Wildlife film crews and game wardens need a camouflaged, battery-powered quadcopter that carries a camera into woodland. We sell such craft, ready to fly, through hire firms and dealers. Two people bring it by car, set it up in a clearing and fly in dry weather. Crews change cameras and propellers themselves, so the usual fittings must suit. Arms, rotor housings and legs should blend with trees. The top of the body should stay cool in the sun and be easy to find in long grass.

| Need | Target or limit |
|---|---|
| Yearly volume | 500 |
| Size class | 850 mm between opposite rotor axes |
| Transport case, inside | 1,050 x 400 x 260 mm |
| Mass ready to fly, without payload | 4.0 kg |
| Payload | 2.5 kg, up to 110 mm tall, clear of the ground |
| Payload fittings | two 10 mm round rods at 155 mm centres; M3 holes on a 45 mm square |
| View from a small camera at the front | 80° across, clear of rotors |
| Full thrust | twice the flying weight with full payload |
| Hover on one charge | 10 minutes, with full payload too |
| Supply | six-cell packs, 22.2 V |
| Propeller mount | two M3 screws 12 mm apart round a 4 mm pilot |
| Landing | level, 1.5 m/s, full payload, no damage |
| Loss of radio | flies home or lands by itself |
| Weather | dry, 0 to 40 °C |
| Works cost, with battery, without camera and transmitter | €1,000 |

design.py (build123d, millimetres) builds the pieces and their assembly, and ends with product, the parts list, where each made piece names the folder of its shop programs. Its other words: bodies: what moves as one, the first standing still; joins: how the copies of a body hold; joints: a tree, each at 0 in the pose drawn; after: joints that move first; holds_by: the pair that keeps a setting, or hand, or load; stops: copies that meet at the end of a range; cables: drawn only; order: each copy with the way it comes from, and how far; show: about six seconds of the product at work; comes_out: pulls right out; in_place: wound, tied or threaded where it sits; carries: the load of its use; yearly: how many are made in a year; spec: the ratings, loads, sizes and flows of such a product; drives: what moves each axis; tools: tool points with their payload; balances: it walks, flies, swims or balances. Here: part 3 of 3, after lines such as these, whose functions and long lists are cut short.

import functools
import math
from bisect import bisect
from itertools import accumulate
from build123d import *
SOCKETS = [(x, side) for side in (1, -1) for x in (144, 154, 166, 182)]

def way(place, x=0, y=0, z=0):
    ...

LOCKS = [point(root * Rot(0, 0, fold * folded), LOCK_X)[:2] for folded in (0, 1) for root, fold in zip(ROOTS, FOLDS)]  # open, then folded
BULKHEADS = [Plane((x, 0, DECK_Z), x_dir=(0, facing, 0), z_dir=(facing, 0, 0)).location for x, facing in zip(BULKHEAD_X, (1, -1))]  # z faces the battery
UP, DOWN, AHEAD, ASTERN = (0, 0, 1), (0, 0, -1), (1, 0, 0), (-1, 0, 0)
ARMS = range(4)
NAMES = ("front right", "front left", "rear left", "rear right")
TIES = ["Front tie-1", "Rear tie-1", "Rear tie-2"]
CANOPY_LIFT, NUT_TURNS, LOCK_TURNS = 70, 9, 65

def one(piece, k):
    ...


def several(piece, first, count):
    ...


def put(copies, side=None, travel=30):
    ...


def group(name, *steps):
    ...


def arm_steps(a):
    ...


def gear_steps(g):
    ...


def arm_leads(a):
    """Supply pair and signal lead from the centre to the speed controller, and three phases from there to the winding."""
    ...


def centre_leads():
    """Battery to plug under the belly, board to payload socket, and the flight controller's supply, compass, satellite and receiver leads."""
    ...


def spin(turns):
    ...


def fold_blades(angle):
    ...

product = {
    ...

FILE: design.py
    # Battery rail: 6S pack with its own fuse and protection, 22.2 V (25.2 V full), 160 A peak, by two 8 AWG leads to the QS8-S plug.
    # That plug is the isolator. Its socket is soldered under the power board, and is reached from the side, under the rotors, with the canopy shut.
    # Each motor: a 14 AWG pair from an XT60 plug on the board, tied to a post, through its tube to an XT60 plug at the 40 A speed controller (39 A peak).
    # Three 14 AWG phase wires, 80 mm long, go on from its MR60 plug to the winding. A rotor's direction is set in its controller.
    # The controllers read the rotor's position from the winding, so there are no encoders or brakes.
    # Payload rail: battery voltage through a 3 A fuse and a four-way lead to the socket in the tray, with the flight controller's tilt and shutter signals.
    # 5 V rail: the board's step-down regulator, 1 A, to the flight controller, by a five-way lead with those signals and the battery's divided voltage.
    # The flight controller feeds and reads receiver, satellite module and compass, and has one signal lead to each speed controller.
    # Failsafe: on loss of the radio or at low battery the rotors keep running. The flight controller holds its place, flies home by satellite
    # and lands at 0.5 m/s; without a fix it comes down level where it is, by barometer. It disarms itself only after touchdown.
    # Stop: only the pilot's deliberate disarm, or pulling the plug, stops all four. It powers up disarmed.
    "cables": [*centre_leads(), *(cable for a in ARMS for cable in arm_leads(a))],
    "order": [
        *(step for a in ARMS for step in arm_steps(a)),
        *(gear_steps(g) for g in (0, 1)),
        *(group(f"hanger {k + 1}", put(one("Hanger", k)), put(one("Grommet", k), AHEAD, 12)) for k in range(4)),
        *(group(f"bulkhead {k + 1}", put(one("Bulkhead", k)), put(one("Stop pad", k), way(BULKHEADS[k], z=1), 10)) for k in (0, 1)),
        group("rails", put("Payload tray-1"), put("Payload socket-1", UP, 10), put(several("Tray clamp", 0, 4), UP), put(several("Frame screw", 32, 4), DOWN),
              put(several("Rail", 0, 2), AHEAD, 60), put(several("Clamp screw", 0, 4), DOWN),
              put(["@hanger 1", "@hanger 2"], AHEAD, 260), put(several("Rail collar", 0, 2), AHEAD, 260),
              put(several("Rail collar", 2, 2), AHEAD, 140), put(["@hanger 3", "@hanger 4"], AHEAD, 140)),
        group("board", put("Power board-1"), put(several("Root socket", 0, 4), UP, 10), put("Battery socket-1", DOWN, 10)),
        group("upper deck", put("Upper plate-1"), put(several("Canopy post", 0, 2), UP), put(several("Frame screw", 36, 2), DOWN),
              put(several("Canopy cushion", 0, 2), UP, 12)),
        put("Lower plate-1"), put(several("Lock insert", 0, len(LOCKS)), DOWN, 8),
        put(several("Spacer", 0, 12), UP), put(several("Frame screw", 0, 12), DOWN), put(several("Lead post", 0, 3), UP), put(several("Frame screw", 38, 3), DOWN),
        put(several("Board spacer", 0, 4), UP), put("@board", UP, 60), put(several("Board bolt", 0, 4), UP), put(several("Lock nut", 6, 4), DOWN),
        put(["@gear 1", "@gear 2"], DOWN), put(several("Leg bolt", 0, 6), UP), put(several("Lock nut", 0, 6), DOWN, 8),
        put("@rails", DOWN, 160), put(several("Frame screw", 24, 8), UP),
        put([f"@{name} arm" for name in NAMES], UP, 70), put(several("Pivot bush", 0, 4), UP, 45),
        put(several("Root plug", 0, 4), UP, 10), {"put": TIES, "in_place": "threaded"},
        put(["@bulkhead 1", "@bulkhead 2"], UP, 40), put("@upper deck", UP), put(several("Frame screw", 12, 12), UP),
        put(several("Pivot bolt", 0, 4), UP, 50), put(several("Pivot nut", 0, 4), DOWN, 160), put(several("Lock screw", 0, 4), UP, 50),
        put(["Controller pad-1", *several("Small pad", 4, 3)], UP),
        put(["Flight controller-1", "Receiver-1", "Satellite module-1", "Compass-1"], UP),
        *(put([one("Signal plug", k) for k, socket in enumerate(SOCKETS) if socket[1] == side], (0, side, 0), 8) for side in (1, -1)),
        put("Battery pad-1", UP, 60), put("Battery-1", UP, 60), {"put": several("Battery belt", 0, 2), "in_place": "threaded"},
        put([f"@{name} propeller" for name in NAMES], UP), put(several("Hub screw", 0, 8), UP),
        put("Canopy-1", UP, CANOPY_LIFT), put(several("Thumb nut", 0, 2), UP), put("Battery plug-1", DOWN, 12),
    ],
    "show": [
        {"move": fold_blades(90), "seconds": 1},
        {"move": fold_blades(0), "seconds": 1},
        {"move": spin(2), "seconds": 1.5},
        {"move": spin(10), "seconds": 2.5, "steady": True},
    ],
    "spec": {"grams": 4000, "volts": 22.2, "loads": [{"on": one("Hub", a), "newtons": 36.5, "way": UP} for a in (0, 2)]},
}
